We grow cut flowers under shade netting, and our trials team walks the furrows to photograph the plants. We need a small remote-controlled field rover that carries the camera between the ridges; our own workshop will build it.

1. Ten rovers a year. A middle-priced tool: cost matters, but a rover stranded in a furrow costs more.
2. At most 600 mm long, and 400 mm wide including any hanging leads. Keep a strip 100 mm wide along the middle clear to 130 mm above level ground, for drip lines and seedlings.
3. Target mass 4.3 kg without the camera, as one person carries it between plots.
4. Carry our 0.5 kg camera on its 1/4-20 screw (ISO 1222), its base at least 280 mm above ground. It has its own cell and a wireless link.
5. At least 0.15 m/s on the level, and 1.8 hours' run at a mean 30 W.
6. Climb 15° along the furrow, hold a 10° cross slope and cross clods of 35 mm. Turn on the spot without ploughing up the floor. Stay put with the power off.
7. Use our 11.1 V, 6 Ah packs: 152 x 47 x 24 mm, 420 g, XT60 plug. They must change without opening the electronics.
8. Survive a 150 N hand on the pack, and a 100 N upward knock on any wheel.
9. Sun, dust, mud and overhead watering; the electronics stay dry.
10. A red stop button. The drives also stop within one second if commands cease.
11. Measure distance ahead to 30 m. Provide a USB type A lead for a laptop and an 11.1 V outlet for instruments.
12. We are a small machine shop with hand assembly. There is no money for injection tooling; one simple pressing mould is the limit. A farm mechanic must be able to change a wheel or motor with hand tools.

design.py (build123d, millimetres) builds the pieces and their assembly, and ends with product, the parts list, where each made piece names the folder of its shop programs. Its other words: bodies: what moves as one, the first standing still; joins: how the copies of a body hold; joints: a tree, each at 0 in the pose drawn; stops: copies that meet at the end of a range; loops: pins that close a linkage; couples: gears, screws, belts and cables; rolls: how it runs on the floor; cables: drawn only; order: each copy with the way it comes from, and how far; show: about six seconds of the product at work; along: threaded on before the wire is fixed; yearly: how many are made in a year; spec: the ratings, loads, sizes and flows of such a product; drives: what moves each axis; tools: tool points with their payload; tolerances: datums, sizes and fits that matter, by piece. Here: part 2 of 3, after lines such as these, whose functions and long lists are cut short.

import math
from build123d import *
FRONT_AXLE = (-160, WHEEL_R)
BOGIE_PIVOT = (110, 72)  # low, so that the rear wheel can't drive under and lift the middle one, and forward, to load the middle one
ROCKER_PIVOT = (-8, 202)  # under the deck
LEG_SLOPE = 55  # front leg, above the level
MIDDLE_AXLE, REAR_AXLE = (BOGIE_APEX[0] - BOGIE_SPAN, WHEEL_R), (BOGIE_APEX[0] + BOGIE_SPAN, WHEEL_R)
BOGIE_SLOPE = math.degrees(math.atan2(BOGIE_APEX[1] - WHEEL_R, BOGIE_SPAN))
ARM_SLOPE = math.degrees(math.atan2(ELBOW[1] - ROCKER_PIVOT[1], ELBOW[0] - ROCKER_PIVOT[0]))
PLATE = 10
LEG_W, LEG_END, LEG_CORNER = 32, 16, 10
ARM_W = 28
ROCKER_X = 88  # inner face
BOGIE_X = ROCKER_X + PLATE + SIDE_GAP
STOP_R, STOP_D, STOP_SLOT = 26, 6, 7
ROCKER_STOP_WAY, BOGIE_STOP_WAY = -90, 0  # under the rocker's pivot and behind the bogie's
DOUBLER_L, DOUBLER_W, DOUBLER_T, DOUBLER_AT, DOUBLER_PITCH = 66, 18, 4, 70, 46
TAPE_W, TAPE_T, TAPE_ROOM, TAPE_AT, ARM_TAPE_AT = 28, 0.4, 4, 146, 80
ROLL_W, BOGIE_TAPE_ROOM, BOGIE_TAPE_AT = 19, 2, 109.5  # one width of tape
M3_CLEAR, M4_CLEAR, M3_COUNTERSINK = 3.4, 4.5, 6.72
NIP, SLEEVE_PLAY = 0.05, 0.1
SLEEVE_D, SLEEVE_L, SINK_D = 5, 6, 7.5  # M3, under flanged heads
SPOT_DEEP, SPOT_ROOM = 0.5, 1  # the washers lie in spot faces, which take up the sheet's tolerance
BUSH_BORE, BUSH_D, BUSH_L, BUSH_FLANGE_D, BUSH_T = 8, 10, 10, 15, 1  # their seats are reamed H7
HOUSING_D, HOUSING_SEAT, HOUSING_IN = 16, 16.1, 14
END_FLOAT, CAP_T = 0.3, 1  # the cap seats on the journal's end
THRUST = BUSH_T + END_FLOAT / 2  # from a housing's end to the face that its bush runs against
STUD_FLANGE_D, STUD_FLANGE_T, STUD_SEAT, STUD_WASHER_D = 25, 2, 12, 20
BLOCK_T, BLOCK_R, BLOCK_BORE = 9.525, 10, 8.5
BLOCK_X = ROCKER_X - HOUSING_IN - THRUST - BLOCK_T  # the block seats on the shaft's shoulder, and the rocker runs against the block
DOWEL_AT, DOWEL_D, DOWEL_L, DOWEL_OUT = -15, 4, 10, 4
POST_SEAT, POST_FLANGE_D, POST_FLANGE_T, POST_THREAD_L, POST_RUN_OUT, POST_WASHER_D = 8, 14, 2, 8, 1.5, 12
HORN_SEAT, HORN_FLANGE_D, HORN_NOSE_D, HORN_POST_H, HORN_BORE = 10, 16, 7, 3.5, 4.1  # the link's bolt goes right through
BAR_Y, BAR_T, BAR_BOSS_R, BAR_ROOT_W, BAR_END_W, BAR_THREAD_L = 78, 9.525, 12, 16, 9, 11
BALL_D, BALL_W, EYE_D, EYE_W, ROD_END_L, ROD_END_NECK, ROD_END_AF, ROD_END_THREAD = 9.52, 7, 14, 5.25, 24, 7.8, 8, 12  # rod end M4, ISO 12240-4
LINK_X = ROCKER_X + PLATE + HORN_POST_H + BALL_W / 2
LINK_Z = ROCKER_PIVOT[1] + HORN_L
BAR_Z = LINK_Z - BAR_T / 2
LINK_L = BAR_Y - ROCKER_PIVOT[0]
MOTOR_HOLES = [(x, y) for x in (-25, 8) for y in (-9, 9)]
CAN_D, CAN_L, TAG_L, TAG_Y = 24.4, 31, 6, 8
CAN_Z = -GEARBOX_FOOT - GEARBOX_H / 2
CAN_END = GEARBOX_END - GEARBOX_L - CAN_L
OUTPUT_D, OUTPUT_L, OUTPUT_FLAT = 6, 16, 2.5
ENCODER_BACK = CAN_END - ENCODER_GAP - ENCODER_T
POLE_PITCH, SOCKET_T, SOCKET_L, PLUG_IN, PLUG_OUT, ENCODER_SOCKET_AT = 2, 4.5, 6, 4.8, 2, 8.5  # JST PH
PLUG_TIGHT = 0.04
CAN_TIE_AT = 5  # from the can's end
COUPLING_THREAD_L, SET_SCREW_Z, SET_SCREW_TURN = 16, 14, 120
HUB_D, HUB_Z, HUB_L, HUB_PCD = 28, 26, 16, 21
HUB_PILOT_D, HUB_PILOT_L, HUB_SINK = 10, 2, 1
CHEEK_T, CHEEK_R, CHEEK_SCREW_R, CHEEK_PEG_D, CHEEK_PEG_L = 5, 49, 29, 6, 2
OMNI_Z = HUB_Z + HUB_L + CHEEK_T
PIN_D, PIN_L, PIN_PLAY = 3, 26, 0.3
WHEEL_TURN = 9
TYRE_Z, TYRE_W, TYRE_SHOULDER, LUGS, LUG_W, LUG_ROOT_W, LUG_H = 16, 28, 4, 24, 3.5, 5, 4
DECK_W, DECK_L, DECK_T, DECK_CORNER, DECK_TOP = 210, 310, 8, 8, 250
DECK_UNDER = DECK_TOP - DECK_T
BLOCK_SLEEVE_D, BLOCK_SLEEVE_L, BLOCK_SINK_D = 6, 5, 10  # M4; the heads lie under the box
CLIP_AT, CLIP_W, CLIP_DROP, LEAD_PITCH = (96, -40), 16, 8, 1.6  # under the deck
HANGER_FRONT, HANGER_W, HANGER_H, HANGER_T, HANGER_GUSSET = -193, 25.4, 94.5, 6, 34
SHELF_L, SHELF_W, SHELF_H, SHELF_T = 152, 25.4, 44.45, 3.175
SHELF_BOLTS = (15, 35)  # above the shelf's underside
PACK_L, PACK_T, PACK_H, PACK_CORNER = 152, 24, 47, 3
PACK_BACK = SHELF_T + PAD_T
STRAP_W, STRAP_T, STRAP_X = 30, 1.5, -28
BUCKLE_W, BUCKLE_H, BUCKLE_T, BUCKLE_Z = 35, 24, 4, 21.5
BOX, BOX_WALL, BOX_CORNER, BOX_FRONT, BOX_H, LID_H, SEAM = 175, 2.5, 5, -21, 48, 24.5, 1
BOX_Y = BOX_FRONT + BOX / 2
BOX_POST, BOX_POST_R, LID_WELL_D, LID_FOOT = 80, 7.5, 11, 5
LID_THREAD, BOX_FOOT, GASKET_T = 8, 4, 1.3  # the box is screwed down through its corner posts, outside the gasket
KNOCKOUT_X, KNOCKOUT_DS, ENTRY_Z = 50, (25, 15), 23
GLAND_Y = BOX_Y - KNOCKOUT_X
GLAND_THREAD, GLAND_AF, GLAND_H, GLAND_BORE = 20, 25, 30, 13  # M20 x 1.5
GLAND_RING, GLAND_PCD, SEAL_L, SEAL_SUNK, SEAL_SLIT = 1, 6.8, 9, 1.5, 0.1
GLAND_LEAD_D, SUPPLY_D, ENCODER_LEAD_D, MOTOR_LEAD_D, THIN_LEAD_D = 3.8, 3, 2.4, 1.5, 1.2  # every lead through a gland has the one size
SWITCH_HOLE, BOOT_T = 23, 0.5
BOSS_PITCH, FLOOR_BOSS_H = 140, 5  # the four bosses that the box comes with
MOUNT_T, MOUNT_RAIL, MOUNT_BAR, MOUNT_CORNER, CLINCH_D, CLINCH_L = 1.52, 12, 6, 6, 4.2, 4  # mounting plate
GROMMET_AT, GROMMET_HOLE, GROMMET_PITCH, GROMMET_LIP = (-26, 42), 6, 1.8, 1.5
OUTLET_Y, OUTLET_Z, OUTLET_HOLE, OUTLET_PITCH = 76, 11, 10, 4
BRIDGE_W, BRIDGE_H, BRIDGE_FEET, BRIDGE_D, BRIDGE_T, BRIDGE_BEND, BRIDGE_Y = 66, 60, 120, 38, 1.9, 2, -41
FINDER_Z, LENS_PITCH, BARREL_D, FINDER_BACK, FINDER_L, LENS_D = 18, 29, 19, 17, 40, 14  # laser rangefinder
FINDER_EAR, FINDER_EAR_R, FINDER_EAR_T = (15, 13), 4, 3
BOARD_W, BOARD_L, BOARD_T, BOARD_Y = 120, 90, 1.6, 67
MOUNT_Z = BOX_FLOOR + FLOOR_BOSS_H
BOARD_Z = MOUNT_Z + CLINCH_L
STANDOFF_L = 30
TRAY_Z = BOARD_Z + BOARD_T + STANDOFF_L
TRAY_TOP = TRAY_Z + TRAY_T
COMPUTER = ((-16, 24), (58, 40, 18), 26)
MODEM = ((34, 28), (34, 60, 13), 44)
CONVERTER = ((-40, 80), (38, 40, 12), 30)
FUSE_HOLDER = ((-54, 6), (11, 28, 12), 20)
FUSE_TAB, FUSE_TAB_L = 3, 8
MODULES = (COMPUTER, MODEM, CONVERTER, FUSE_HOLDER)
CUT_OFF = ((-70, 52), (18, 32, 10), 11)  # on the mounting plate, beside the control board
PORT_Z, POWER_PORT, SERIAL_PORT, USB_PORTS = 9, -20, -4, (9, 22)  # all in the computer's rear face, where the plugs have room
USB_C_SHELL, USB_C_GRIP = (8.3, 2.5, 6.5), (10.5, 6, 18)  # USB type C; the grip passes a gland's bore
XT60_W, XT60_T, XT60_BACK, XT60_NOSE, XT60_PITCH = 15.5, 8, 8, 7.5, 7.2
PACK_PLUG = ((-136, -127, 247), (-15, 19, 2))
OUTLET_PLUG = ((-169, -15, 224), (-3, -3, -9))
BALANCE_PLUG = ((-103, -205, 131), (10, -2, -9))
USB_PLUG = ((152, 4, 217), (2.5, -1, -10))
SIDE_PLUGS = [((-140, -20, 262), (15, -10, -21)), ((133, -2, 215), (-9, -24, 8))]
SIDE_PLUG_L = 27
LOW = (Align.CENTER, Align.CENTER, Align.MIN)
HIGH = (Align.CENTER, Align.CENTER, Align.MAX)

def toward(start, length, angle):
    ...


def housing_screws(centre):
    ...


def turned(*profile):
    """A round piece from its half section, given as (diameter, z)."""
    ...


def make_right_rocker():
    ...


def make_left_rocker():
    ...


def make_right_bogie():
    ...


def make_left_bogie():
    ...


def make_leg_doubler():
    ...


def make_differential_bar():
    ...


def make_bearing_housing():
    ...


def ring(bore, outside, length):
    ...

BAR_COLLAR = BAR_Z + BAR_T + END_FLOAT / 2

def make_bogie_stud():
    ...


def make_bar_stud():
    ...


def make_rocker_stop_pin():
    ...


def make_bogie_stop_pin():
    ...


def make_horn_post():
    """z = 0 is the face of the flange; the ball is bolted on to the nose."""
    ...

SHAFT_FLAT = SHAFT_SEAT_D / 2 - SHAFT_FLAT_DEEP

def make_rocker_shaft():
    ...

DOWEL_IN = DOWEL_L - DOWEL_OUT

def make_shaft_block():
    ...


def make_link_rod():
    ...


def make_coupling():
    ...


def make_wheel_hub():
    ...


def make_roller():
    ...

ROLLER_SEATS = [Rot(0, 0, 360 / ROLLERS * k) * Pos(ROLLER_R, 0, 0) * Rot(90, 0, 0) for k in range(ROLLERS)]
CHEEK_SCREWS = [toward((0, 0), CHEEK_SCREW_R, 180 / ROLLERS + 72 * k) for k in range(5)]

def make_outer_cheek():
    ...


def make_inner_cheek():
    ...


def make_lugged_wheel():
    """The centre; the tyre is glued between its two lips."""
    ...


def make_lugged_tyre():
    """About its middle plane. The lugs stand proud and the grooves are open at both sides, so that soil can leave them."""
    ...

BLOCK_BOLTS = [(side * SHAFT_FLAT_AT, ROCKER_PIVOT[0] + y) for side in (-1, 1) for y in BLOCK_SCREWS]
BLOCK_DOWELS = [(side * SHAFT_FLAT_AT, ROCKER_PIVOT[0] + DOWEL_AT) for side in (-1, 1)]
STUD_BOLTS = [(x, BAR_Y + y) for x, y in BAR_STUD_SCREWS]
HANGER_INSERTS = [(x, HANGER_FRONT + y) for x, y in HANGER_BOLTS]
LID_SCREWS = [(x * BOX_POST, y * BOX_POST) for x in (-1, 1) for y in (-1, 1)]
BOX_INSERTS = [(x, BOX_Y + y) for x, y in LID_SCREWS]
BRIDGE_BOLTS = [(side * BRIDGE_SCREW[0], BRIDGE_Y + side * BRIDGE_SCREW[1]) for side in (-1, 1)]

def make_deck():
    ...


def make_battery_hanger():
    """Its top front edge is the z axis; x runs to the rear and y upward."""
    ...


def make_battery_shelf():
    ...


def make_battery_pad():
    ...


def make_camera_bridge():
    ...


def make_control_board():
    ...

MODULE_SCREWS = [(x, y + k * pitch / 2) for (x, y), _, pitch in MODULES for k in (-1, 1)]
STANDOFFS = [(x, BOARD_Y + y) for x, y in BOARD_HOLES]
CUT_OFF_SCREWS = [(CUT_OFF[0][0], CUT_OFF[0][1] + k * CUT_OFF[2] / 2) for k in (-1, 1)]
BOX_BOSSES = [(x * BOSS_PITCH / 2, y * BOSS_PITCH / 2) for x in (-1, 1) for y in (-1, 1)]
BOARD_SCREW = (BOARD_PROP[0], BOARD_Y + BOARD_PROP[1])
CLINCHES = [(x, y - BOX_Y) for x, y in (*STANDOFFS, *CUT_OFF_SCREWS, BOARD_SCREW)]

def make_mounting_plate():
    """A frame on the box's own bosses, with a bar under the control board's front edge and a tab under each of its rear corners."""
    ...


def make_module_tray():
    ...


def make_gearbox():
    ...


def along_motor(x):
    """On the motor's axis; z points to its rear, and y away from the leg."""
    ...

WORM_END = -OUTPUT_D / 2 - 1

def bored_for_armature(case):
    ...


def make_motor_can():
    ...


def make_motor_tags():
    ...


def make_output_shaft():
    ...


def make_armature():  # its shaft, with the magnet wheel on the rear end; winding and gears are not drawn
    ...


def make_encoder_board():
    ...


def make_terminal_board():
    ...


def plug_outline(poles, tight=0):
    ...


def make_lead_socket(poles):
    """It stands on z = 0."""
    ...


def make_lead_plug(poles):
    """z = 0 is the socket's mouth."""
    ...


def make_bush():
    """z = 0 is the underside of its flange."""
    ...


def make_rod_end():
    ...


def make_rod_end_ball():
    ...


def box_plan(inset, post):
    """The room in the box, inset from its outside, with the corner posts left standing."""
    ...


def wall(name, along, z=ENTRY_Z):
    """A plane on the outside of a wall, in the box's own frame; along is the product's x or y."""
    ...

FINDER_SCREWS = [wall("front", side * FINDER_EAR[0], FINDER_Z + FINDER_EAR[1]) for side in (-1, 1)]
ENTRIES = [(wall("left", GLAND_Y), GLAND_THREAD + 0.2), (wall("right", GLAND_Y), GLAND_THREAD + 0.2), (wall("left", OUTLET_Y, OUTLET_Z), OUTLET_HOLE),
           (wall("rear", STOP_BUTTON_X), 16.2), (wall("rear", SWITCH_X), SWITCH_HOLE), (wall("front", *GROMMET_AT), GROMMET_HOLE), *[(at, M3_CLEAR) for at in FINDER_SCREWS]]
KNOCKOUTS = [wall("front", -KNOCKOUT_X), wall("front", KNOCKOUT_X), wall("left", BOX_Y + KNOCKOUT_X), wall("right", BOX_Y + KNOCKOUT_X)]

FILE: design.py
def make_box_base():
    """A stock box. Its supplier drills ENTRIES to order, all from outside; nothing else is changed."""
    with BuildPart() as base:
        with BuildSketch():
            RectangleRounded(BOX, BOX, BOX_CORNER)
        extrude(amount=BOX_H)
        with BuildSketch(Plane.XY.offset(BOX_WALL)):
            add(box_plan(BOX_WALL, BOX_POST_R - 1))
        extrude(amount=BOX_H, mode=Mode.SUBTRACT)
        with Locations(*[(x, y, BOX_WALL + FLOOR_BOSS_H) for x, y in BOX_BOSSES]):
            Cylinder(4, FLOOR_BOSS_H, align=HIGH)
            Cylinder(3 / 2, FLOOR_BOSS_H + 1, align=HIGH, mode=Mode.SUBTRACT)  # M3 inserts
        with BuildSketch(Plane.XY.offset(BOX_H)):  # the lid seats on the corners, which sets the gasket's squeeze
            with GridLocations(BOX, BOX, 2, 2):
                Rectangle(2 * BOX_POST_R + 4, 2 * BOX_POST_R + 4)
            RectangleRounded(BOX, BOX, BOX_CORNER, mode=Mode.INTERSECT)
        extrude(amount=SEAM)
        with Locations(*[(x, y, BOX_H + SEAM) for x, y in LID_SCREWS]):
            CounterBoreHole(M3_CLEAR / 2, LID_THREAD / 2, BOX_H + SEAM - BOX_FOOT)
        with BuildSketch(*KNOCKOUTS):
            for d in KNOCKOUT_DS:
                Circle(d / 2 + 0.4)
                Circle(d / 2 - 0.4, mode=Mode.SUBTRACT)
        extrude(amount=-1, mode=Mode.SUBTRACT)
        for at, d in ENTRIES:
            with Locations(at):
                Cylinder(d / 2, BOX_WALL, align=HIGH, mode=Mode.SUBTRACT)
    return base.part


def make_box_gasket():
    with BuildPart() as gasket:
        with BuildSketch():
            add(box_plan(0.4, BOX_POST_R - 3))
            add(box_plan(BOX_WALL, BOX_POST_R - 1), mode=Mode.SUBTRACT)
        extrude(amount=GASKET_T)
    return gasket.part


def make_box_lid():
    with BuildPart() as lid:
        with BuildSketch():
            RectangleRounded(BOX, BOX, BOX_CORNER)
        extrude(amount=LID_H)
        fillet(lid.edges().group_by(Axis.Z)[-1], 1.5)
        with BuildSketch():
            add(box_plan(BOX_WALL, BOX_POST_R))
        extrude(amount=LID_H - BOX_WALL, mode=Mode.SUBTRACT)
        with Locations(*[(x, y, LID_H) for x, y in LID_SCREWS]):
            CounterBoreHole(LID_THREAD / 2 + 0.2, LID_WELL_D / 2, LID_H - LID_FOOT)
    return lid.part


def make_lid_screw():
    head = LID_H - LID_FOOT + 1.5
    with BuildPart() as screw:
        Cylinder(LID_WELL_D / 2 - 0.4, head, align=LOW)
        chamfer(screw.edges().group_by(Axis.Z)[-1], 0.8)
        Cylinder(LID_THREAD / 2, LID_FOOT + 2 * LID_THREAD, align=HIGH)
        with Locations((0, 0, head)):
            Box(LID_WELL_D, 1.4, 2, align=HIGH, mode=Mode.SUBTRACT)
    return screw.part


def hexagon(flats, z, high):
    with BuildPart() as prism:
        with Locations((0, 0, z)):
            Cylinder(0.578 * flats, high, align=LOW)
        chamfer(prism.edges().filter_by(GeomType.CIRCLE), min(0.06 * flats, high / 4))
        with BuildSketch(Plane.XY.offset(z)):
            RegularPolygon(flats / 2, 6, major_radius=False, rotation=30)
        extrude(amount=high, mode=Mode.INTERSECT)
    return prism.part


def make_gland():  # body and dome nut as one piece
    """The entry thread points to -z."""
    collar = 8.5
    with BuildPart() as gland:
        add(hexagon(GLAND_AF, GLAND_RING, collar - GLAND_RING))
        add(hexagon(GLAND_AF, collar + 2, 13.5))
        with Locations((0, 0, collar + 2)):
            Cylinder(GLAND_AF / 2 - 0.25, GLAND_H - collar - 2, align=LOW)
        fillet(gland.edges().group_by(Axis.Z)[-1], 4.5)
        with Locations((0, 0, GLAND_RING - 9)):
            Cylinder(GLAND_THREAD / 2, GLAND_H, align=LOW)
        Hole(GLAND_BORE / 2)
    return gland.part


def make_gland_nut():
    with BuildPart() as nut:
        add(hexagon(GLAND_AF + 1, 0, 5))
        Hole(GLAND_THREAD / 2)
    return nut.part


# Where the leads pass the walls: in the glands (to the rear, up), in the grommets (across, up)
GLAND_PORTS = [toward((0, 0), GLAND_PCD / 2, 45 + 90 * k) for k in range(4)]
OUTLET_PORTS = [(k * OUTLET_PITCH / 2, 0) for k in (-1, 1)]
FINDER_PORTS = [(j * GROMMET_PITCH / 2, k * GROMMET_PITCH / 2) for k in (1, -1) for j in (-1, 1)]


def make_gland_seal():  # as it sits once the dome nut has squeezed it on to the leads
    """Slit from each hole to its rim: a lead's inner plug goes through the empty gland, and the lead is then laid in from the side."""
    with BuildPart() as seal:
        with BuildSketch(Plane.XY.offset(GLAND_H - SEAL_SUNK)):
            Circle(GLAND_BORE / 2)
            with PolarLocations(GLAND_PCD / 2, len(GLAND_PORTS), start_angle=45):
                Circle(GLAND_LEAD_D / 2, mode=Mode.SUBTRACT)
                Rectangle(GLAND_BORE / 2, SEAL_SLIT, align=(Align.MIN, Align.CENTER), mode=Mode.SUBTRACT)
        extrude(amount=-SEAL_L)
    return seal.part


def make_blanking_pin():
    shank, head = GLAND_LEAD_D + 0.6, GLAND_LEAD_D + 1.4  # it squeezes the seal
    return turned((0, -SEAL_L), (shank - 1.5, -SEAL_L), (shank, 1.5 - SEAL_L), (shank, 0), (head, 0), (head, SEAL_SUNK), (0, SEAL_SUNK))


def make_grommet(hole, ports, d):
    """A closed grommet; its skin is pierced for each core and stretches round it."""
    outside, bore, back = hole + 2.4, hole - 2, -BOX_WALL - GROMMET_LIP
    with BuildPart() as grommet:
        add(turned((0, GROMMET_LIP), (outside, GROMMET_LIP), (outside, 0), (hole, 0), (hole, -BOX_WALL), (outside, -BOX_WALL), (outside, back), (bore, back), (bore, 0.5), (0, 0.5)))
        with Locations(*ports):
            Hole(d / 2)
    return grommet.part


def make_cable_tie(ports, d):
    """Drawn tight round the cores behind their grommet, so that a pull doesn't reach the terminals."""
    wide, high = (2 * max(values) + d for values in zip(*ports))
    with BuildPart() as tie:
        with BuildSketch():
            RectangleRounded(wide + 2, high + 2, 1.4)
            RectangleRounded(wide, high, 0.4, mode=Mode.SUBTRACT)
        extrude(amount=2.5)
        with Locations((wide / 2, 0, 0)):
            Box(3.6, 5, 4.7, align=(Align.MIN, Align.CENTER, Align.MIN))
    return tie.part


CAN_LEADS = CAN_Z - CAN_D / 2 - ENCODER_LEAD_D / 2


def make_can_tie():
    """Drawn tight round a middle motor's can and its leads, so that the bogie's swing doesn't pull at the plug."""
    lead_r = CAN_Z - CAN_LEADS
    with BuildSketch() as inside:
        Circle(CAN_D / 2)
        Polygon(toward((0, 0), CAN_D / 2, 50), (3, lead_r + ENCODER_LEAD_D / 2), (-3, lead_r + ENCODER_LEAD_D / 2), toward((0, 0), CAN_D / 2, 130), align=None)
    with BuildPart() as tie:
        with BuildSketch():
            add(inside.sketch)
            offset(amount=1)
            with Locations(Location(toward((0, 0), CAN_D / 2 + 2, 20), 20)):
                Rectangle(3.6, 4.7)  # head
            add(inside.sketch, mode=Mode.SUBTRACT)
        extrude(amount=2.5)
    return tie.part


def make_cable_clip():
    """Sticks on at z = 0; the leads run along x, and are laid in from the side past the barb of its sprung arm."""
    room, arm = ENCODER_LEAD_D, 1.2
    with BuildPart() as clip:
        with BuildSketch():
            RectangleRounded(CLIP_W, CLIP_W, 1)
        extrude(amount=-1.5)
        with BuildSketch(Plane.YZ.offset(CLIP_W / 2 - 5)):
            Rectangle(CLIP_W, CLIP_DROP + room / 2 + arm, align=(Align.CENTER, Align.MAX))
            with Locations((0, -CLIP_DROP)):
                Rectangle(CLIP_W - 2 * arm, room, mode=Mode.SUBTRACT)
            with Locations((0, room / 2 - CLIP_DROP)):
                Rectangle(CLIP_W, room / 2, align=(Align.MAX, Align.MAX), mode=Mode.SUBTRACT)
        extrude(amount=4)
    return clip.part


STOP_TRAVEL, STOP_TABS, STOP_TAB_AT, SWITCH_TABS, SWITCH_TAB_AT = 4, 34, (6.7, 4.4), 25, 3.5


def make_stop_body():
    with BuildPart() as body:
        Cylinder(10, 5, align=LOW)
        fillet(body.edges().group_by(Axis.Z)[-1], 1.2)
        Cylinder(16 / 2, 9.5, align=HIGH)
        with Locations((0, 0, 5)):
            Cylinder(6.7, 2 * STOP_TRAVEL + 1.6, mode=Mode.SUBTRACT)
    return body.part


def make_stop_head():
    with BuildPart() as head:
        with Locations((0, 0, 13)):
            Cylinder(15, 14, align=LOW)
        fillet(head.edges().group_by(Axis.Z)[-1], 7)
        fillet(head.edges().group_by(Axis.Z)[0], 1.5)
        with Locations((0, 0, 4.2)):
            Cylinder(6.55, 20, align=LOW)
    return head.part


def make_stop_nut():
    """Drawn for a 2 mm panel."""
    with BuildPart() as nut:
        with BuildSketch(Plane.XY.offset(-2)):
            Circle(10)
            with PolarLocations(10, 12):
                Circle(1, mode=Mode.SUBTRACT)
            Circle(16 / 2, mode=Mode.SUBTRACT)
        extrude(amount=-4)
    return nut.part


def make_stop_contacts():
    with BuildPart() as contacts:
        with BuildSketch(Plane.XY.offset(-9.5)):
            RectangleRounded(20, 20, 2)
        extrude(amount=-6)
        with Locations((0, 0, -28)):
            with GridLocations(0, 2 * STOP_TAB_AT[1], 1, 2):
                Box(17.8, 8.5, 12.5, align=LOW)
            with GridLocations(2 * STOP_TAB_AT[0], 2 * STOP_TAB_AT[1], 2, 2):
                Box(0.5, 2.8, STOP_TABS - 28, align=HIGH)
    return contacts.part


def make_main_switch():
    with BuildPart() as body:
        Cylinder(26 / 2, 2.2, align=LOW)
        fillet(body.edges().group_by(Axis.Z)[-1], 1.1)
        Cylinder(SWITCH_HOLE / 2 - 0.15, 17, align=HIGH)
        with BuildSketch(Plane.XZ):  # sprung wings behind the wall
            for s in (-1, 1):
                Polygon(*[(s * x, z) for x, z in ((10.4, -BOX_WALL - BOOT_T), (12.2, -BOX_WALL - BOOT_T), (11.1, -16), (10.4, -16))][::-s], align=None)
        extrude(amount=2.5, both=True)
        Sphere(9.8, mode=Mode.SUBTRACT)
        with Locations((0, -SWITCH_TAB_AT, -SWITCH_TABS), (0, SWITCH_TAB_AT, -SWITCH_TABS)):
            Box(6.3, 0.8, 8.5, align=LOW)
    return body.part


def make_switch_rocker():
    r, high, tip = 9.6, 2, 10
    with BuildPart() as rocker:
        with Locations(Rot(tip, 0, 0)):
            Sphere(r)
            with Locations((0, 0, -r / 2)):
                Box(2 * r, 2 * r, r, align=HIGH, mode=Mode.SUBTRACT)
            for side, align in ((1, Align.MIN), (-1, Align.MAX)):
                with Locations(Location((0, 0, high), (side * tip, 0, 0))):
                    Box(3 * r, 3 * r, 2 * r, align=(Align.CENTER, align, Align.MIN), mode=Mode.SUBTRACT)
    return rocker.part


def make_switch_boot():
    """Its lip lies squeezed between the wall and the bezel."""
    return turned((SWITCH_HOLE, 0), (28, 0), (28, 4), (21, 7.5), (0, 7.5), (0, 6.7), (20.5, 6.7), (26.2, 3.6), (26.2, BOOT_T), (SWITCH_HOLE, BOOT_T))


def make_rangefinder():
    with BuildPart() as finder:
        with BuildSketch():
            SlotCenterToCenter(LENS_PITCH, BARREL_D + 1)
        extrude(amount=FINDER_BACK)
        with BuildSketch():
            with GridLocations(2 * FINDER_EAR[0], 0, 2, 1):
                SlotCenterToCenter(2 * FINDER_EAR[1], 2 * FINDER_EAR_R, rotation=90)
        extrude(amount=FINDER_EAR_T)
        with BuildSketch():
            Rectangle(LENS_PITCH, 5)
        extrude(amount=FINDER_L - 6)
        with GridLocations(LENS_PITCH, 0, 2, 1):
            Cylinder(BARREL_D / 2, FINDER_L, align=LOW)
        chamfer(finder.edges().group_by(Axis.Z)[-1], 0.6)
        with Locations(*[(side * LENS_PITCH / 2, 0, FINDER_L) for side in (-1, 1)]):
            Cylinder(LENS_D / 2, 5, align=HIGH, mode=Mode.SUBTRACT)
        with GridLocations(2 * FINDER_EAR[0], 2 * FINDER_EAR[1], 2, 2):
            Cylinder(3.2 / 2, FINDER_EAR_T, align=LOW, mode=Mode.SUBTRACT)
    return finder.part


def make_rangefinder_lens():
    with BuildPart() as lens:
        with BuildSketch(Plane.XZ):
            with BuildLine():
                Polyline((0, 4.5), (0, 0), (LENS_D / 2, 0), (LENS_D / 2, 3))
                TangentArc((0, 4.5), (LENS_D / 2, 3), tangent=(1, 0))
            make_face()
        revolve(axis=Axis.Z)
    return lens.part


def module_case(module, corner, high=None):
    _, (wide, long, full), pitch = module
    with BuildPart() as case:
        with BuildSketch():
            RectangleRounded(wide, long, corner)
        extrude(amount=high or full)
        fillet(case.edges().group_by(Axis.Z)[-1], corner / 3)
        with GridLocations(0, pitch, 1, 2):
            Cylinder(3 / 2, 6, align=LOW, mode=Mode.SUBTRACT)  # M3
    return case.part


PORTS = [Plane((x, COMPUTER[1][1] / 2, PORT_Z), x_dir=(-1, 0, 0), z_dir=(0, 1, 0)) for x in (POWER_PORT, SERIAL_PORT, *USB_PORTS)]


def usb_c_outline(tight=0):
    with BuildSketch() as outline:
        SlotOverall(USB_C_SHELL[0] + tight, USB_C_SHELL[1] + tight)
    return outline.sketch


def make_usb_c_plug():
    """z = 0 is the socket's mouth."""
    with BuildPart() as plug:
        with BuildSketch():
            RectangleRounded(*USB_C_GRIP[:2], 2.5)
        extrude(amount=USB_C_GRIP[2])
        extrude(usb_c_outline(PLUG_TIGHT), -USB_C_SHELL[2])
    return plug.part


def make_computer():
    _, (wide, long, high), _ = COMPUTER
    with BuildPart() as computer:
        add(module_case(COMPUTER, 4))
        with Locations((0, 0, high)):
            with GridLocations(5, 0, 9, 1):
                Box(2, long - 16, 1.5, align=HIGH, mode=Mode.SUBTRACT)  # cooling ribs
        for at, outline, deep in zip(PORTS, (plug_outline(2), plug_outline(3), usb_c_outline(), usb_c_outline()), (PLUG_IN, PLUG_IN, USB_C_SHELL[2], USB_C_SHELL[2])):
            with BuildSketch(at):
                add(outline)
            extrude(amount=-deep, mode=Mode.SUBTRACT)
    return computer.part


def make_modem():
    return module_case(MODEM, 4)


def make_converter():
    _, (wide, long, high), _ = CONVERTER
    with BuildPart() as converter:
        add(module_case(CONVERTER, 1.5, 7))
        with Locations((0, 0, 7)):
            Box(13, 13, high - 7, align=LOW)  # choke
            with GridLocations(26, 0, 2, 1):
                Cylinder(4, high - 7, align=LOW)  # capacitors
            with GridLocations(0, long - 9, 1, 2):
                Box(10, 7, high - 7, align=LOW)  # terminals
    return converter.part


def make_cut_off():
    _, (wide, long, high), pitch = CUT_OFF
    with BuildPart() as module:
        with BuildSketch():
            RectangleRounded(wide, long, 1)
            with GridLocations(0, pitch, 1, 2):
                Circle(3.2 / 2, mode=Mode.SUBTRACT)
        extrude(amount=BOARD_T)
        with GridLocations(0, long - 7, 1, 2):
            Box(10, 7, high, align=LOW)  # terminals
        with GridLocations(wide - 6, 0, 2, 1):
            Box(5, 6, BOARD_T + 1, align=LOW)  # transistors
    return module.part


def make_fuse_holder():
    with BuildPart() as holder:
        add(module_case(FUSE_HOLDER, 1.5))
        with Locations((0, 0, FUSE_HOLDER[1][2])):
            Box(4, 11, 4, align=HIGH, mode=Mode.SUBTRACT)
        with GridLocations(0, 2 * FUSE_TAB, 1, 2):
            Box(4.8, 0.8, FUSE_TAB_L, align=HIGH)
    return holder.part


def make_fuse():
    with BuildPart() as fuse:
        Box(4.04, 11, 9, align=LOW)  # blades not drawn
    return fuse.part


def make_battery():
    with BuildPart() as pack:
        Box(PACK_L, PACK_T, PACK_H, align=(Align.CENTER, Align.MIN, Align.MIN))
        fillet(pack.edges(), PACK_CORNER)
    return pack.part


def make_strap():
    """In the shelf's frame: it goes round the shelf and the pack."""
    front, top, cut = PACK_BACK + PACK_T, PACK_BACK + PACK_H, 0.55 * PACK_CORNER
    with BuildSketch(Plane.YZ) as inside:
        Polygon((0, 0), (SHELF_W, 0), (front, PACK_BACK + cut), (front, top - cut), (front - cut, top), (PACK_BACK + cut, top), (0, SHELF_H + 1), align=None)
    with BuildPart() as strap:
        with BuildSketch(Plane.YZ):
            add(inside.sketch_local)
            offset(amount=STRAP_T)
            add(inside.sketch_local, mode=Mode.SUBTRACT)
        extrude(amount=STRAP_W / 2, both=True)
    return strap.part


def make_buckle():
    with BuildPart() as buckle:
        with BuildSketch():
            RectangleRounded(BUCKLE_W, BUCKLE_H, 3)
            with GridLocations(0, 9, 1, 2):
                RectangleRounded(STRAP_W - 1, 4.5, 1, mode=Mode.SUBTRACT)
        extrude(amount=BUCKLE_T)
        chamfer(buckle.edges().group_by(Axis.Z)[-1], 0.6)
    return buckle.part


def make_tape(width, length=TAPE_W, room=TAPE_ROOM):
    """Wound round a link of that width and the leads on its inner face; the link runs along x."""
    with BuildSketch(Plane.YZ) as inside:
        Polygon((-width / 2, PLATE), (-width / 2, 0), (-10, -room), (10, -room), (width / 2, 0), (width / 2, PLATE), align=None)
    with BuildPart() as tape:
        with BuildSketch(Plane.YZ):
            add(inside.sketch_local)
            offset(amount=TAPE_T)
            add(inside.sketch_local, mode=Mode.SUBTRACT)
        extrude(amount=length / 2, both=True)
    return tape.part


def xt60_outline(inset):
    with BuildSketch() as outline:
        Rectangle(XT60_W - 2 * inset, XT60_T - 2 * inset)
        chamfer(outline.vertices().group_by(Axis.X)[0], 2.4 - 0.6 * inset)
    return outline.sketch


def make_xt60_socket():
    with BuildPart() as socket:
        extrude(xt60_outline(0), XT60_BACK)
        extrude(xt60_outline(1), XT60_BACK + XT60_NOSE)
        with Locations(*[(side * XT60_PITCH / 2, 0, XT60_BACK + XT60_NOSE) for side in (-1, 1)]):
            Cylinder(1.75, XT60_NOSE, align=HIGH, mode=Mode.SUBTRACT)
    return socket.part


def make_xt60_plug():
    with BuildPart() as plug:
        extrude(xt60_outline(0), 2 * XT60_BACK)
        extrude(xt60_outline(1), XT60_NOSE, mode=Mode.SUBTRACT)
        with GridLocations(XT60_PITCH, 0, 2, 1):
            with Locations((0, 0, 1)):
                Cylinder(1.75, XT60_NOSE, align=LOW)
    return plug.part


def make_balance_plug():
    with BuildPart() as plug:
        Box(12.4, 4.2, 8, align=LOW)
        Box(13.4, 5.6, 1.2, align=LOW)
        with Locations((-3.5, 2.4, 0), (3.5, 2.4, 0)):
            Box(1, 0.8, 7, align=LOW)  # keys
    return plug.part


def make_side_plug():  # plug and socket, mated, as one piece
    with BuildPart() as plug:
        Box(12, 8, SIDE_PLUG_L, align=LOW)
        fillet(plug.edges().filter_by(Axis.Z), 1)
        with Locations((0, 0, SIDE_PLUG_L / 2)):
            Box(13.5, 9.5, 9)
            with Locations((0, 5, 0)):
                Box(5, 3, 14)  # latch
    return plug.part


def make_usb_grip():
    with BuildPart() as grip:
        Cone(2.4, 3.2, 9, align=LOW)
        with BuildSketch(Plane.XY.offset(9)):
            RectangleRounded(16, 8, 2.4)
        extrude(amount=24)
    return grip.part


def make_usb_shell():
    with BuildPart() as shell:
        with BuildSketch(Plane.XY.offset(33)):
            RectangleRounded(12, 4.5, 0.5)  # USB type A
        extrude(amount=12)
        with Locations((0, 1, 45)):
            Box(11.4, 1.95, 9, align=HIGH, mode=Mode.SUBTRACT)
    return shell.part


# ---------------------------------------------------------------- fasteners

def screw(d, length, head, key, key_deep):
    """A shank below z = 0 under the given head outline, with a hexagon socket."""
    top = head[-1][1]
    with BuildPart() as piece:
        add(turned((0, -length), (0.76 * d, -length), (d, 0.12 * d - length), *head, (0, top)))
        with BuildSketch(Plane.XY.offset(top)):
            RegularPolygon(key / 2, 6, major_radius=False)
        extrude(amount=-key_deep, mode=Mode.SUBTRACT)
    return piece.part


def make_cap_screw(d, length):
    head, key = {3: (5.5, 2.5), 4: (7, 3)}[d]
    return screw(d, length, [(d, 0), (head, 0), (head, 0.9 * d), (0.9 * head, d)], key, 0.55 * d)


def make_button_screw(d, length):
    head, high, key = 1.9 * d, 0.55 * d, {3: 2, 4: 2.5, 5: 3}[d]
    return screw(d, length, [(d, 0), (head, 0), (head, 0.15 * high), (0.88 * head, 0.45 * high), (0.68 * head, 0.78 * high), (0.42 * head, high)], key, 0.6 * high)


def make_flanged_screw(d, length):
    flange, thick, dome, high, key = {3: (6.9, 0.7, 5.2, 1.65, 2), 4: (9.4, 0.8, 7.2, 2.2, 2.5)}[d]  # ISO 7380-2
    return screw(d, length, [(d, 0), (flange, 0), (flange, thick), (dome, thick), (0.8 * dome, 0.75 * high), (0.5 * dome, high)], key, 0.6 * high)


def make_countersunk_screw(length):
    return screw(3, length, [(3, -1.86), (M3_COUNTERSINK, 0)], 2, 1.3)


def make_set_screw(d, length):
    return screw(d, length, [(d, 0)], d / 2, 1.5)


def make_tapping_screw():
    with BuildPart() as piece:
        add(turned((0, -9.5), (0.6, -9.5), (2.9, -7.2), (2.9, 0), (5.5, 0), (5.5, 1.4), (3.6, 2.4), (0, 2.4)))
        with Locations((0, 0, 2.4)):
            for turn in (0, 90):
                Box(3, 0.7, 1.3, rotation=(0, 0, turn), align=HIGH, mode=Mode.SUBTRACT)
    return piece.part


def make_nut(d, locking=False):
    flats, high, full = {3: (5.5, 2.4, 4), 4: (7, 3.2, 5)}[d]  # full: with the nylon insert
    with BuildPart() as nut:
        add(hexagon(flats, 0, high))
        if locking:
            with Locations((0, 0, high)):
                Cone(0.47 * flats, 0.4 * flats, full - high, align=LOW)
        Hole(d / 2)
    return nut.part


def make_dowel(d, length):
    with BuildPart() as pin:
        Cylinder(d / 2, length, align=LOW)
        chamfer(pin.edges().filter_by(GeomType.CIRCLE), d / 10)
    return pin.part


def make_insert(d, length):
    return turned((d, 0), (d + 1, 0), (d + 1, -length), (d, -length))


def make_standoff():
    with BuildPart() as standoff:
        add(hexagon(5.5, 0, STANDOFF_L))
        Cylinder(3 / 2, 6, align=HIGH)
        with Locations((0, 0, STANDOFF_L)):
            Cylinder(3 / 2, 6, align=HIGH, mode=Mode.SUBTRACT)
    return standoff.part


# ---------------------------------------------------------------- places

SIDES = {"left": -1, "right": 1}
FLIP = Rot(180, 0, 0)


def outward(side, x, spot, turn=0):
    """On that side at x, with z pointing outward and x at the angle turn from the rear direction."""
    return Plane((side * x, *spot), x_dir=(0, *toward((0, 0), 1, turn)), z_dir=(side, 0, 0)).location


def upright(side, x, spot):
    """The same, with y pointing up."""
    return outward(side, x, spot, 0 if side > 0 else 180)


def up(z):
    return Pos(0, 0, z)


def hanging(plug, across=(0, 0, 1)):
    at, way = plug
    way = Vector(way).normalized()
    return Plane(at, x_dir=Vector(across) - way * way.dot(Vector(across)), z_dir=way).location


# Each wheel: name, the link that carries it, side, x of the motor's feet, axle, slope of its leg. The four omni wheels come first.
WHEELS = [(f"{name} {place} wheel", f"{name} {link}", side, x, axle, slope) for place, link, x, axle, slope in (
    ("front", "rocker", ROCKER_X, FRONT_AXLE, LEG_SLOPE),
    ("rear", "bogie", BOGIE_X, REAR_AXLE, 180 - BOGIE_SLOPE),
    ("middle", "bogie", BOGIE_X, MIDDLE_AXLE, BOGIE_SLOPE)) for name, side in SIDES.items()]
MOTORS = [outward(side, x, axle, slope + 180) for _, _, side, x, axle, slope in WHEELS]
AXLES = [outward(side, x, axle, -90 + side * WHEEL_TURN) for _, _, side, x, axle, _ in WHEELS]
MOTOR_BACKS = [at * along_motor(ENCODER_BACK).location * Pos(0, 0 if w < 4 else ENCODER_SOCKET_AT) for w, at in enumerate(MOTORS)]  # where the sockets stand
ARMATURES = [at * along_motor(WORM_END).location for at in MOTORS[4:]]
OMNIS = [axle * up(OMNI_Z) for axle in AXLES[:4]]
ROLLER_PLACES = [omni * seat for omni in OMNIS for seat in ROLLER_SEATS]
HUB_BOLTS = [omni * Pos(*toward((0, 0), HUB_PCD / 2, 45 + 90 * k)) for omni in OMNIS for k in range(4)]
WHEEL_FACES = [omni * up(CHEEK_T) for omni in OMNIS] + [axle * up(TYRE_Z + TYRE_W) for axle in AXLES[4:]]

# The pivots of rockers and bogies; z = 0 is the face on which the housing's flange lies
PIVOTS = [upright(side, ROCKER_X, spot) for spot in (ROCKER_PIVOT, BOGIE_PIVOT) for side in SIDES.values()]
BAR_PIVOT = Pos(0, BAR_Y, BAR_Z)
BUSHES = [pivot * end for pivot in PIVOTS for end in (up(-HOUSING_IN) * FLIP, up(PLATE))] + [BAR_PIVOT * FLIP]
JOURNAL_ENDS = [BUSHES[b] * up(THRUST) for b in (1, 3, 4, 6, 8)]  # outside the rockers, inside the bogies' pivots, under the bar
BOGIES = [upright(side, BOGIE_X, BOGIE_PIVOT) for side in SIDES.values()]
BOGIE_FACES = [at * up(PLATE - SPOT_DEEP) for at in BOGIES]
BLOCKS = [upright(1, x, ROCKER_PIVOT) for x in (-BLOCK_X - BLOCK_T, BLOCK_X)]
DOUBLERS = [outward(side, ROCKER_X + PLATE, toward(FRONT_AXLE, DOUBLER_AT, LEG_SLOPE), LEG_SLOPE) for side in SIDES.values()]
HORNS = [upright(side, LINK_X, (ROCKER_PIVOT[0], LINK_Z)) for side in SIDES.values()]

HORN_POSTS = [horn * up(-BALL_W / 2 - HORN_POST_H) for horn in HORNS]
HORN_BACKS = [at * up(SPOT_DEEP - PLATE) * FLIP for at in HORN_POSTS]
BAR_ENDS = [upright(side, LINK_X, (BAR_Y, LINK_Z)) for side in SIDES.values()]
ROD_ENDS = [Plane((side * LINK_X, y, LINK_Z), x_dir=(0, 0, 1), z_dir=(0, way, 0)).location for y, way in ((ROCKER_PIVOT[0], -1), (BAR_Y, 1)) for side in SIDES.values()]
ROCKER_STOPS = [upright(side, BLOCK_X + BLOCK_T, toward(ROCKER_PIVOT, STOP_R, ROCKER_STOP_WAY)) for side in SIDES.values()]
BOGIE_STOPS = [upright(side, BOGIE_X, toward(BOGIE_PIVOT, STOP_R, BOGIE_STOP_WAY)) * FLIP for side in SIDES.values()]
POST_BACKS = [at * up(-BLOCK_T) * FLIP for at in ROCKER_STOPS] + [at * up(SPOT_DEEP - PLATE) * FLIP for at in BOGIE_STOPS]

# Sleeved screws; z = 0 is the metal on which the sleeve stands
MOTOR_FEET = [at * Pos(*hole) for at in MOTORS for hole in MOTOR_HOLES]
HOUSING_FEET = [at * Pos(*hole) for at in PIVOTS for hole in housing_screws((0, 0))]
STUD_FEET, BLOCK_FEET = ([Pos(x, y, DECK_UNDER) for x, y in bolts] for bolts in (STUD_BOLTS, BLOCK_BOLTS))

SHELF = Location((0, HANGER_FRONT, DECK_UNDER - HANGER_H), (0, 0, 180))
PADS = [SHELF * Pos(0, SHELF_T, z) * Rot(-90, 0, 0) for z in SHELF_BOLTS] + [SHELF * Pos(0, (PACK_BACK + SHELF_W) / 2, SHELF_T)]
SHELF_NUTS = [SHELF * Pos(0, -HANGER_T, z) * Rot(90, 0, 0) for z in SHELF_BOLTS]
BRIDGE_NUTS = [Pos(x, y, DECK_UNDER) * FLIP for x, y in BRIDGE_BOLTS]
M3_NUTS = SHELF_NUTS + BRIDGE_NUTS
HANGER_SEATS = [Pos(x, y, DECK_UNDER - HANGER_T) * FLIP for x, y in HANGER_INSERTS]
BOX_AT = Pos(0, BOX_Y, DECK_TOP)
LEFT_GLAND, RIGHT_GLAND, OUTLET_GROMMET, STOP_BUTTON, SWITCH_BOOT, GROMMET = [BOX_AT * at.location for at, _ in ENTRIES[:6]]
MAIN_SWITCH = SWITCH_BOOT * up(BOOT_T)
FINDER = BOX_AT * wall("front", 0, FINDER_Z).location
SPARE_PORT = outward(1, BOX / 2 + GLAND_H - SEAL_SUNK, (GLAND_Y + GLAND_PORTS[3][0], DECK_TOP + ENTRY_Z + GLAND_PORTS[3][1]))
MOUNT_AT = Pos(0, BOX_Y, MOUNT_Z)
INSIDE = up(-BOX_WALL) * FLIP
COMPUTER_AT, MODEM_AT, CONVERTER_AT, FUSE_AT = [Pos(*spot, TRAY_TOP) for spot, _, _ in MODULES]
POWER_AT, SERIAL_AT, *USB_AT = [COMPUTER_AT * at.location for at in PORTS]
PACK_PLUG_AT, OUTLET_PLUG_AT = hanging(PACK_PLUG), hanging(OUTLET_PLUG, (1, 0, 0))
BALANCE_PLUG_AT, USB_PLUG_AT = hanging(BALANCE_PLUG), hanging(USB_PLUG, (1, -1, 0))
SIDE_PLUGS_AT = [hanging(plug, (0, 1, 0)) for plug in SIDE_PLUGS]

if __name__ == "__main__":
    gearbox, motor_can, motor_tags, output_shaft = make_gearbox(), make_motor_can(), make_motor_tags(), make_output_shaft()
    middle_gearbox, middle_can, armature, encoder_board = bored_for_armature(gearbox), bored_for_armature(motor_can), make_armature(), make_encoder_board()
    terminal_board, socket_2, socket_6, plug_2, plug_6 = make_terminal_board(), make_lead_socket(2), make_lead_socket(6), make_lead_plug(2), make_lead_plug(6)
    coupling, hub, lugged_wheel, lugged_tyre = make_coupling(), make_wheel_hub(), make_lugged_wheel(), make_lugged_tyre()
    inner_cheek, outer_cheek, roller, roller_pin = make_inner_cheek(), make_outer_cheek(), make_roller(), make_dowel(PIN_D, PIN_L)
    doubler, housing, stud, block, bush = make_leg_doubler(), make_bearing_housing(), make_bogie_stud(), make_shaft_block(), make_bush()
    link_rod, rod_end, ball, dowel = make_link_rod(), make_rod_end(), make_rod_end_ball(), make_dowel(DOWEL_D, DOWEL_L)
    gland, gland_nut, gland_seal, lid_screw, lens = make_gland(), make_gland_nut(), make_gland_seal(), make_lid_screw(), make_rangefinder_lens()
    leg_tape, arm_tape, rear_tape, middle_tape = make_tape(LEG_W), make_tape(ARM_W), make_tape(LEG_W, ROLL_W, BOGIE_TAPE_ROOM), make_tape(LEG_W, ROLL_W, 0)
    side_plug, type_c_plug, can_tie, standoff, clinch = make_side_plug(), make_usb_c_plug(), make_can_tie(), make_standoff(), ring(3, CLINCH_D, CLINCH_L)
    rocker_stop, bogie_stop, horn_post = make_rocker_stop_pin(), make_bogie_stop_pin(), make_horn_post()
    pad, clip, sleeve_3, sleeve_4 = make_battery_pad(), make_cable_clip(), ring(3.2, SLEEVE_D, SLEEVE_L), ring(4.2, BLOCK_SLEEVE_D, BLOCK_SLEEVE_L)
    cap_3x10, cap_4x16, cap_4x20, cap_4x25, cap_4x30 = (make_cap_screw(*size) for size in ((3, 10), (4, 16), (4, 20), (4, 25), (4, 30)))
    button_3x6, button_3x8, button_3x10, button_3x12, button_3x16, button_3x30 = (make_button_screw(3, length) for length in (6, 8, 10, 12, 16, 30))
    button_4x8, button_4x12, button_5x10 = make_button_screw(4, 8), make_button_screw(4, 12), make_button_screw(5, 10)
    flanged_3x10, flanged_4x12 = make_flanged_screw(3, 10), make_flanged_screw(4, 12)
    countersunk, tapping_screw, set_3x4, set_4x6 = make_countersunk_screw(16), make_tapping_screw(), make_set_screw(3, 4), make_set_screw(4, 6)
    insert_3, insert_4, nut_4, lock_3, lock_4 = make_insert(3, 6), make_insert(4, 5), make_nut(4), make_nut(3, True), make_nut(4, True)
    washer_3, washer_4, post_washer, horn_washer = ring(3.2, 7, 0.5), ring(4.3, 9, 0.8), ring(4.3, POST_WASHER_D, 1), ring(4.3, HORN_FLANGE_D, 1.2)
    stud_washer, cap = ring(5.3, STUD_WASHER_D, 1.2), ring(5.3, BUSH_FLANGE_D, CAP_T)
    sealing_washer, gland_ring = ring(3.2, 9, 1.5), ring(GLAND_THREAD + 0.2, GLAND_AF, GLAND_RING)  # both as squeezed
    assembly = Compound(children=[
        Pos(0, 0, DECK_UNDER) * make_deck(),  # Deck-1
        *[Pos(x, y, DECK_UNDER) * FLIP * insert_4 for x, y in HANGER_INSERTS],  # Hanger insert
        *[Pos(x, y, DECK_TOP) * insert_3 for x, y in BOX_INSERTS],  # Box insert
        *[Pos(side * CLIP_AT[0], CLIP_AT[1], DECK_UNDER) * Rot(0, 0, 90 - 90 * side) * clip for side in SIDES.values()],  # Cable clip
        upright(1, 0, (HANGER_FRONT, DECK_UNDER)) * make_battery_hanger(),  # Battery hanger-1
        *[at * up(0.8) * button_4x12 for at in HANGER_SEATS],  # Hanger screw
        SHELF * make_battery_shelf(),  # Battery shelf-1
        *[SHELF * Pos(0, SHELF_T, z) * Rot(-90, 0, 0) * countersunk for z in SHELF_BOLTS],  # Shelf screw
        *[at * pad for at in PADS],  # Battery pad
        SHELF * Pos(0, PACK_BACK, PACK_BACK) * make_battery(),  # Battery-1
        SHELF * Pos(-STRAP_X, 0, 0) * make_strap(),  # Strap-1
        SHELF * Pos(-STRAP_X, PACK_BACK + PACK_T + STRAP_T, BUCKLE_Z) * Rot(-90, 0, 0) * make_buckle(),  # Buckle-1
        *[at * block for at in BLOCKS],  # Shaft block
        *[Pos(x, y, DECK_UNDER - DOWEL_IN) * dowel for x, y in BLOCK_DOWELS],  # Block dowel
        *[at * Pos(-SHAFT_FLAT - 6, 0, BLOCK_T / 2) * Rot(0, -90, 0) * set_4x6 for at in BLOCKS],  # Shaft set screw
        *[at * rocker_stop for at in ROCKER_STOPS],  # Rocker stop pin
        upright(1, 0, ROCKER_PIVOT) * make_rocker_shaft(),  # Rocker shaft-1
        *[at * sleeve_4 for at in BLOCK_FEET],  # Sleeve M4
        *[at * up(BLOCK_SLEEVE_L + NIP) * flanged_4x12 for at in BLOCK_FEET],  # Block screw
        *[at * washer_4 for at in WHEEL_FACES + HANGER_SEATS],  # Washer M4
        PIVOTS[0] * make_left_rocker(),  # Left rocker-1
        PIVOTS[1] * make_right_rocker(),  # Right rocker-1
        BOGIES[0] * make_left_bogie(),  # Left bogie-1
        BOGIES[1] * make_right_bogie(),  # Right bogie-1
        *[at * bogie_stop for at in BOGIE_STOPS],  # Bogie stop pin
        *[at * horn_post for at in HORN_POSTS],  # Horn post
        *[at * post_washer for at in POST_BACKS],  # Post washer
        *[at * up(1) * button_4x8 for at in POST_BACKS],  # Post screw
        *[at * doubler for at in DOUBLERS],  # Leg doubler
        *[at * Pos(k * DOUBLER_PITCH / 2, 0, DOUBLER_T) * button_3x10 for at in DOUBLERS for k in (-1, 1)],  # Doubler screw
        *[outward(side, ROCKER_X, toward(FRONT_AXLE, TAPE_AT, LEG_SLOPE), LEG_SLOPE) * leg_tape for side in SIDES.values()],  # Leg tape
        *[outward(side, ROCKER_X, toward(ROCKER_PIVOT, ARM_TAPE_AT, ARM_SLOPE), ARM_SLOPE) * arm_tape for side in SIDES.values()],  # Arm tape
        *[at * Pos(-BOGIE_TAPE_AT, 0) * rear_tape for at in MOTORS[2:4]],  # Rear leg tape
        *[at * Pos(-BOGIE_TAPE_AT, 0) * middle_tape for at in MOTORS[4:]],  # Middle leg tape
        MOTORS[1] * along_motor(CAN_END + ROLL_W + 2).location * ring(CAN_D, CAN_D + TAPE_T, ROLL_W),  # Can tape-1
        *[at * housing for at in PIVOTS],  # Bearing housing
        *[at * bush for at in BUSHES],  # Pivot bush
        *[at * sleeve_3 for at in MOTOR_FEET + HOUSING_FEET + STUD_FEET],  # Sleeve M3
        *[at * up(SLEEVE_L + NIP) * flanged_3x10 for at in MOTOR_FEET],  # Motor screw
        *[at * up(SLEEVE_L + NIP) * flanged_3x10 for at in HOUSING_FEET],  # Housing screw
        *[at * up(SLEEVE_L + NIP) * flanged_3x10 for at in STUD_FEET],  # Flange screw
        *[at * up(PLATE + THRUST) * stud for at in PIVOTS[2:]],  # Bogie stud
        *[at * stud_washer for at in BOGIE_FACES],  # Stud washer
        *[at * up(1.2) * button_5x10 for at in BOGIE_FACES],  # Stud screw
        Pos(0, BAR_Y, BAR_COLLAR) * make_bar_stud(),  # Bar stud-1
        *[at * cap for at in JOURNAL_ENDS],  # Pivot cap
        *[at * up(CAP_T) * button_5x10 for at in JOURNAL_ENDS],  # Pivot screw
        BAR_PIVOT * make_differential_bar(),  # Differential bar-1
        *[Pos(side * LINK_X, ROCKER_PIVOT[0] + LINK_L / 2, LINK_Z) * Rot(90, 0, 0) * link_rod for side in SIDES.values()],  # Link rod
        *[at * rod_end for at in ROD_ENDS],  # Rod end
        *[at * ball for at in ROD_ENDS],  # Rod end ball
        *[at * up(-ROD_END_L) * FLIP * nut_4 for at in ROD_ENDS],  # Jam nut
        *[at * up(BALL_W / 2) * cap_4x30 for at in HORNS],  # Horn screw
        *[at * horn_washer for at in HORN_BACKS],  # Horn washer
        *[at * up(1.2) * lock_4 for at in HORN_BACKS],  # Horn nut
        *[at * up(BALL_W / 2) * cap_4x16 for at in BAR_ENDS],  # Bar screw
        *[at * washer_3 for at in M3_NUTS],  # Washer M3
        *[at * up(0.5) * lock_3 for at in M3_NUTS],  # Lock nut M3
        *[at * gearbox for at in MOTORS[:4]],  # Gearbox
        *[at * motor_can for at in MOTORS[:4]],  # Motor can
        *[at * motor_tags for at in MOTORS[:4]],  # Motor tags
        *[at * output_shaft for at in AXLES[:4]],  # Output shaft
        *[at * terminal_board for at in MOTORS[:4]],  # Terminal board
        *[at * socket_2 for at in MOTOR_BACKS[:4]],  # Motor socket
        *[at * up(SOCKET_L) * plug_2 for at in MOTOR_BACKS[:4]],  # Motor plug
        *[at * middle_gearbox for at in MOTORS[4:]],  # Middle gearbox
        *[at * middle_can for at in MOTORS[4:]],  # Middle motor can
        *[at * motor_tags for at in MOTORS[4:]],  # Middle motor tags
        *[at * output_shaft for at in AXLES[4:]],  # Middle output shaft
        *[at * armature for at in ARMATURES],  # Armature
        *[at * encoder_board for at in MOTORS[4:]],  # Encoder board
        *[at * socket_6 for at in MOTOR_BACKS[4:]],  # Encoder socket
        *[at * up(SOCKET_L) * plug_6 for at in MOTOR_BACKS[4:]],  # Encoder plug
        *[at * along_motor(CAN_END + CAN_TIE_AT).location * can_tie for at in MOTORS[4:]],  # Can tie
        *[at * coupling for at in AXLES],  # Coupling
        *[at * Rot(0, 0, turn) * Pos(tip + 4, 0, SET_SCREW_Z) * Rot(0, 90, 0) * set_3x4 for at in AXLES for turn, tip in ((0, OUTPUT_FLAT), (SET_SCREW_TURN, OUTPUT_D / 2))],  # Coupling set screw
        *[at * up(HUB_Z) * hub for at in AXLES[:4]],  # Wheel hub
        *[at * inner_cheek for at in OMNIS],  # Inner cheek
        *[at * outer_cheek for at in OMNIS],  # Outer cheek
        *[at * roller for at in ROLLER_PLACES],  # Roller
        *[at * up(-PIN_L / 2) * roller_pin for at in ROLLER_PLACES],  # Roller pin
        *[at * Pos(*hole, CHEEK_T) * tapping_screw for at in OMNIS for hole in CHEEK_SCREWS],  # Cheek screw
        *[at * up(CHEEK_T - HUB_SINK) * button_3x30 for at in HUB_BOLTS],  # Hub screw
        *[at * up(-CHEEK_T - HUB_L) * FLIP * lock_3 for at in HUB_BOLTS],  # Hub nut
        *[at * up(TYRE_Z) * lugged_wheel for at in AXLES[4:]],  # Lugged wheel
        *[at * up(TYRE_Z + TYRE_W / 2) * lugged_tyre for at in AXLES[4:]],  # Lugged tyre
        *[at * up(0.8) * cap_4x25 for at in WHEEL_FACES[:4]],  # Wheel screw
        *[at * up(0.8) * cap_4x20 for at in WHEEL_FACES[4:]],  # Middle wheel screw
        BOX_AT * make_box_base(),  # Box base-1
        *[Pos(x, y, DECK_TOP + BOX_FOOT) * cap_3x10 for x, y in BOX_INSERTS],  # Box screw
        BOX_AT * up(BOX_H) * make_box_gasket(),  # Box gasket-1
        BOX_AT * up(BOX_H + SEAM) * make_box_lid(),  # Box lid-1
        *[BOX_AT * Pos(x, y, BOX_H + SEAM + LID_FOOT) * lid_screw for x, y in LID_SCREWS],  # Lid screw
        *[at * gland for at in (LEFT_GLAND, RIGHT_GLAND)],  # Gland
        *[at * INSIDE * gland_nut for at in (LEFT_GLAND, RIGHT_GLAND)],  # Gland nut
        *[at * gland_ring for at in (LEFT_GLAND, RIGHT_GLAND)],  # Gland ring
        *[at * gland_seal for at in (LEFT_GLAND, RIGHT_GLAND)],  # Gland seal
        SPARE_PORT * make_blanking_pin(),  # Blanking pin-1
        OUTLET_GROMMET * make_grommet(OUTLET_HOLE, OUTLET_PORTS, SUPPLY_D),  # Outlet grommet-1
        OUTLET_GROMMET * INSIDE * up(GROMMET_LIP) * Rot(0, 0, 180) * make_cable_tie(OUTLET_PORTS, SUPPLY_D),  # Outlet tie-1
        GROMMET * make_grommet(GROMMET_HOLE, FINDER_PORTS, THIN_LEAD_D),  # Rangefinder grommet-1
        GROMMET * INSIDE * up(GROMMET_LIP) * make_cable_tie(FINDER_PORTS, THIN_LEAD_D),  # Rangefinder tie-1
        STOP_BUTTON * make_stop_body(),  # Stop button body-1
        STOP_BUTTON * make_stop_head(),  # Stop button head-1
        STOP_BUTTON * up(2 - BOX_WALL) * make_stop_nut(),  # Stop button nut-1
        STOP_BUTTON * make_stop_contacts(),  # Stop button contacts-1
        MAIN_SWITCH * make_main_switch(),  # Main switch-1
        MAIN_SWITCH * make_switch_rocker(),  # Main switch rocker-1
        SWITCH_BOOT * make_switch_boot(),  # Switch boot-1
        Pos(0, BRIDGE_Y, DECK_TOP) * make_camera_bridge(),  # Camera bridge-1
        *[Pos(x, y, DECK_TOP + BRIDGE_T) * button_3x16 for x, y in BRIDGE_BOLTS],  # Bridge screw
        FINDER * make_rangefinder(),  # Rangefinder-1
        *[FINDER * Pos(side * LENS_PITCH / 2, 0, FINDER_L - 5) * lens for side in (-1, 1)],  # Rangefinder lens
        *[BOX_AT * at.location * up(FINDER_EAR_T) * button_3x12 for at in FINDER_SCREWS],  # Rangefinder screw
        *[BOX_AT * at.location * INSIDE * sealing_washer for at in FINDER_SCREWS],  # Sealing washer
        *[BOX_AT * at.location * INSIDE * up(1.5) * lock_3 for at in FINDER_SCREWS],  # Rangefinder nut
        MOUNT_AT * make_mounting_plate(),  # Mounting plate-1
        *[MOUNT_AT * Pos(x, y) * clinch for x, y in CLINCHES],  # Clinch standoff
        *[MOUNT_AT * Pos(x, y, MOUNT_T) * button_3x6 for x, y in BOX_BOSSES],  # Plate screw
        Pos(0, BOARD_Y, BOARD_Z) * make_control_board(),  # Control board-1
        Pos(*BOARD_SCREW, BOARD_Z + BOARD_T) * button_3x6,  # Board screw-1
        Pos(*CUT_OFF[0], BOARD_Z) * make_cut_off(),  # Battery protection-1
        *[Pos(x, y, BOARD_Z + BOARD_T) * button_3x6 for x, y in CUT_OFF_SCREWS],  # Protection screw
        *[Pos(x, y, BOARD_Z + BOARD_T) * standoff for x, y in STANDOFFS],  # Standoff
        up(TRAY_Z) * make_module_tray(),  # Module tray-1
        *[Pos(x, y, TRAY_TOP) * button_3x8 for x, y in STANDOFFS],  # Tray screw
        *[Pos(x, y, TRAY_Z) * FLIP * button_3x8 for x, y in MODULE_SCREWS],  # Module screw
        COMPUTER_AT * make_computer(),  # Computer-1
        POWER_AT * plug_2,  # Power plug-1
        SERIAL_AT * make_lead_plug(3),  # Serial plug-1
        *[at * type_c_plug for at in USB_AT],  # Type C plug
        MODEM_AT * make_modem(),  # Radio modem-1
        CONVERTER_AT * make_converter(),  # Converter-1
        FUSE_AT * make_fuse_holder(),  # Fuse holder-1
        FUSE_AT * up(FUSE_HOLDER[1][2] - 4) * make_fuse(),  # Fuse-1
        PACK_PLUG_AT * make_xt60_socket(),  # Battery socket-1
        PACK_PLUG_AT * up(XT60_BACK) * make_xt60_plug(),  # Supply plug-1
        OUTLET_PLUG_AT * make_xt60_socket(),  # Outlet socket-1
        BALANCE_PLUG_AT * make_balance_plug(),  # Balance plug-1
        *[at * side_plug for at in SIDE_PLUGS_AT],  # Side plug
        USB_PLUG_AT * make_usb_grip(),  # USB plug grip-1
        USB_PLUG_AT * make_usb_shell(),  # USB plug shell-1
    ])


# ---------------------------------------------------------------- product

def copies(piece, *numbers):
    return [f"{piece}-{n}" for n in numbers]


def share(piece, k, each):
    """The k-th set of that many copies, counted from 1."""
    return copies(piece, *range((k - 1) * each + 1, k * each + 1))


def thread(d, pitch, start, end, male=False):
    return {"male": male, "d": d, "pitch": pitch, "from": list(start), "to": list(end)}


def made(name, material, finish, **more):
    return {name: {"folder": name.lower().replace(" ", "_"), "material": material, "finish": finish, **more}}


def bought(name, what, material=None, finish=None, grams=None, **more):
    return {name: {"bought": what, **{k: v for k, v in (("material", material), ("finish", finish), ("grams", grams)) if v}, **more}}


def module_threads(module):
    return [thread(3, 0.5, (0, k * module[2] / 2, 0), (0, k * module[2] / 2, 6)) for k in (-1, 1)]


def spot(place, *point):
    return [round(v, 3) for v in (place * Pos(*point or (0, 0, 0))).position]


def way(place, *direction):
    return [round(v, 5) for v in (place * Pos(*direction or (0, 0, 1))).position - place.position]


LINK_BLACK, ALUMINIUM, STAINLESS, BLACK_STEEL = "#2b2a2c plastic", "aluminium 6061-T6", "stainless steel 303", "blackened steel"
BLACK_ANODISED = "#252528 anodised"
STRONG_STAINLESS = "stainless steel 420"  # turned from bar that is sold quenched and tempered, yield 600 MPa
STRONG_ALUMINIUM = "aluminium 7075-T6"
LOCKING = " with locking patch"  # of nylon: liquid thread lock would craze the ASA and the box
GEAR_MOTOR = "worm gear motor 12 V 40 rpm, 0.4 N m, 46 x 32 on four feet, shaft 6 x 16"  # 0.43 A at that torque, as its locking gears pass 40 %; 1.3 A stalled
ENCODER_MOTOR = "encoder motor with worm gearbox, 12 V 40 rpm, 0.4 N m, 46 x 32 on four feet, shaft 6 x 16, Hall encoder 5 V on the rear shaft"
TERMINAL_BOARD = "terminal board for a 24 mm motor, with suppression capacitor and keyed socket"
OMNI_WHEEL = "omni wheel 100 mm, single row, nylon with ten rubber rollers on steel pins"
JUNCTION_BOX = "junction box 175 x 175 x 75 with knockouts, four floor bosses on 140, clear lid and gasket; entries drilled by its supplier"
GLAND = "cable gland M20 x 1.5 with long dome and sealing ring, nylon"
STOP = "emergency stop button 16 mm, 30 mm head, twist release, 2 NC"
SWITCH, ROD_END = "round rocker switch, hole 23, on-off, 16 A 250 V", "female rod end M4, right-hand, bore 4, 3.5 kN"
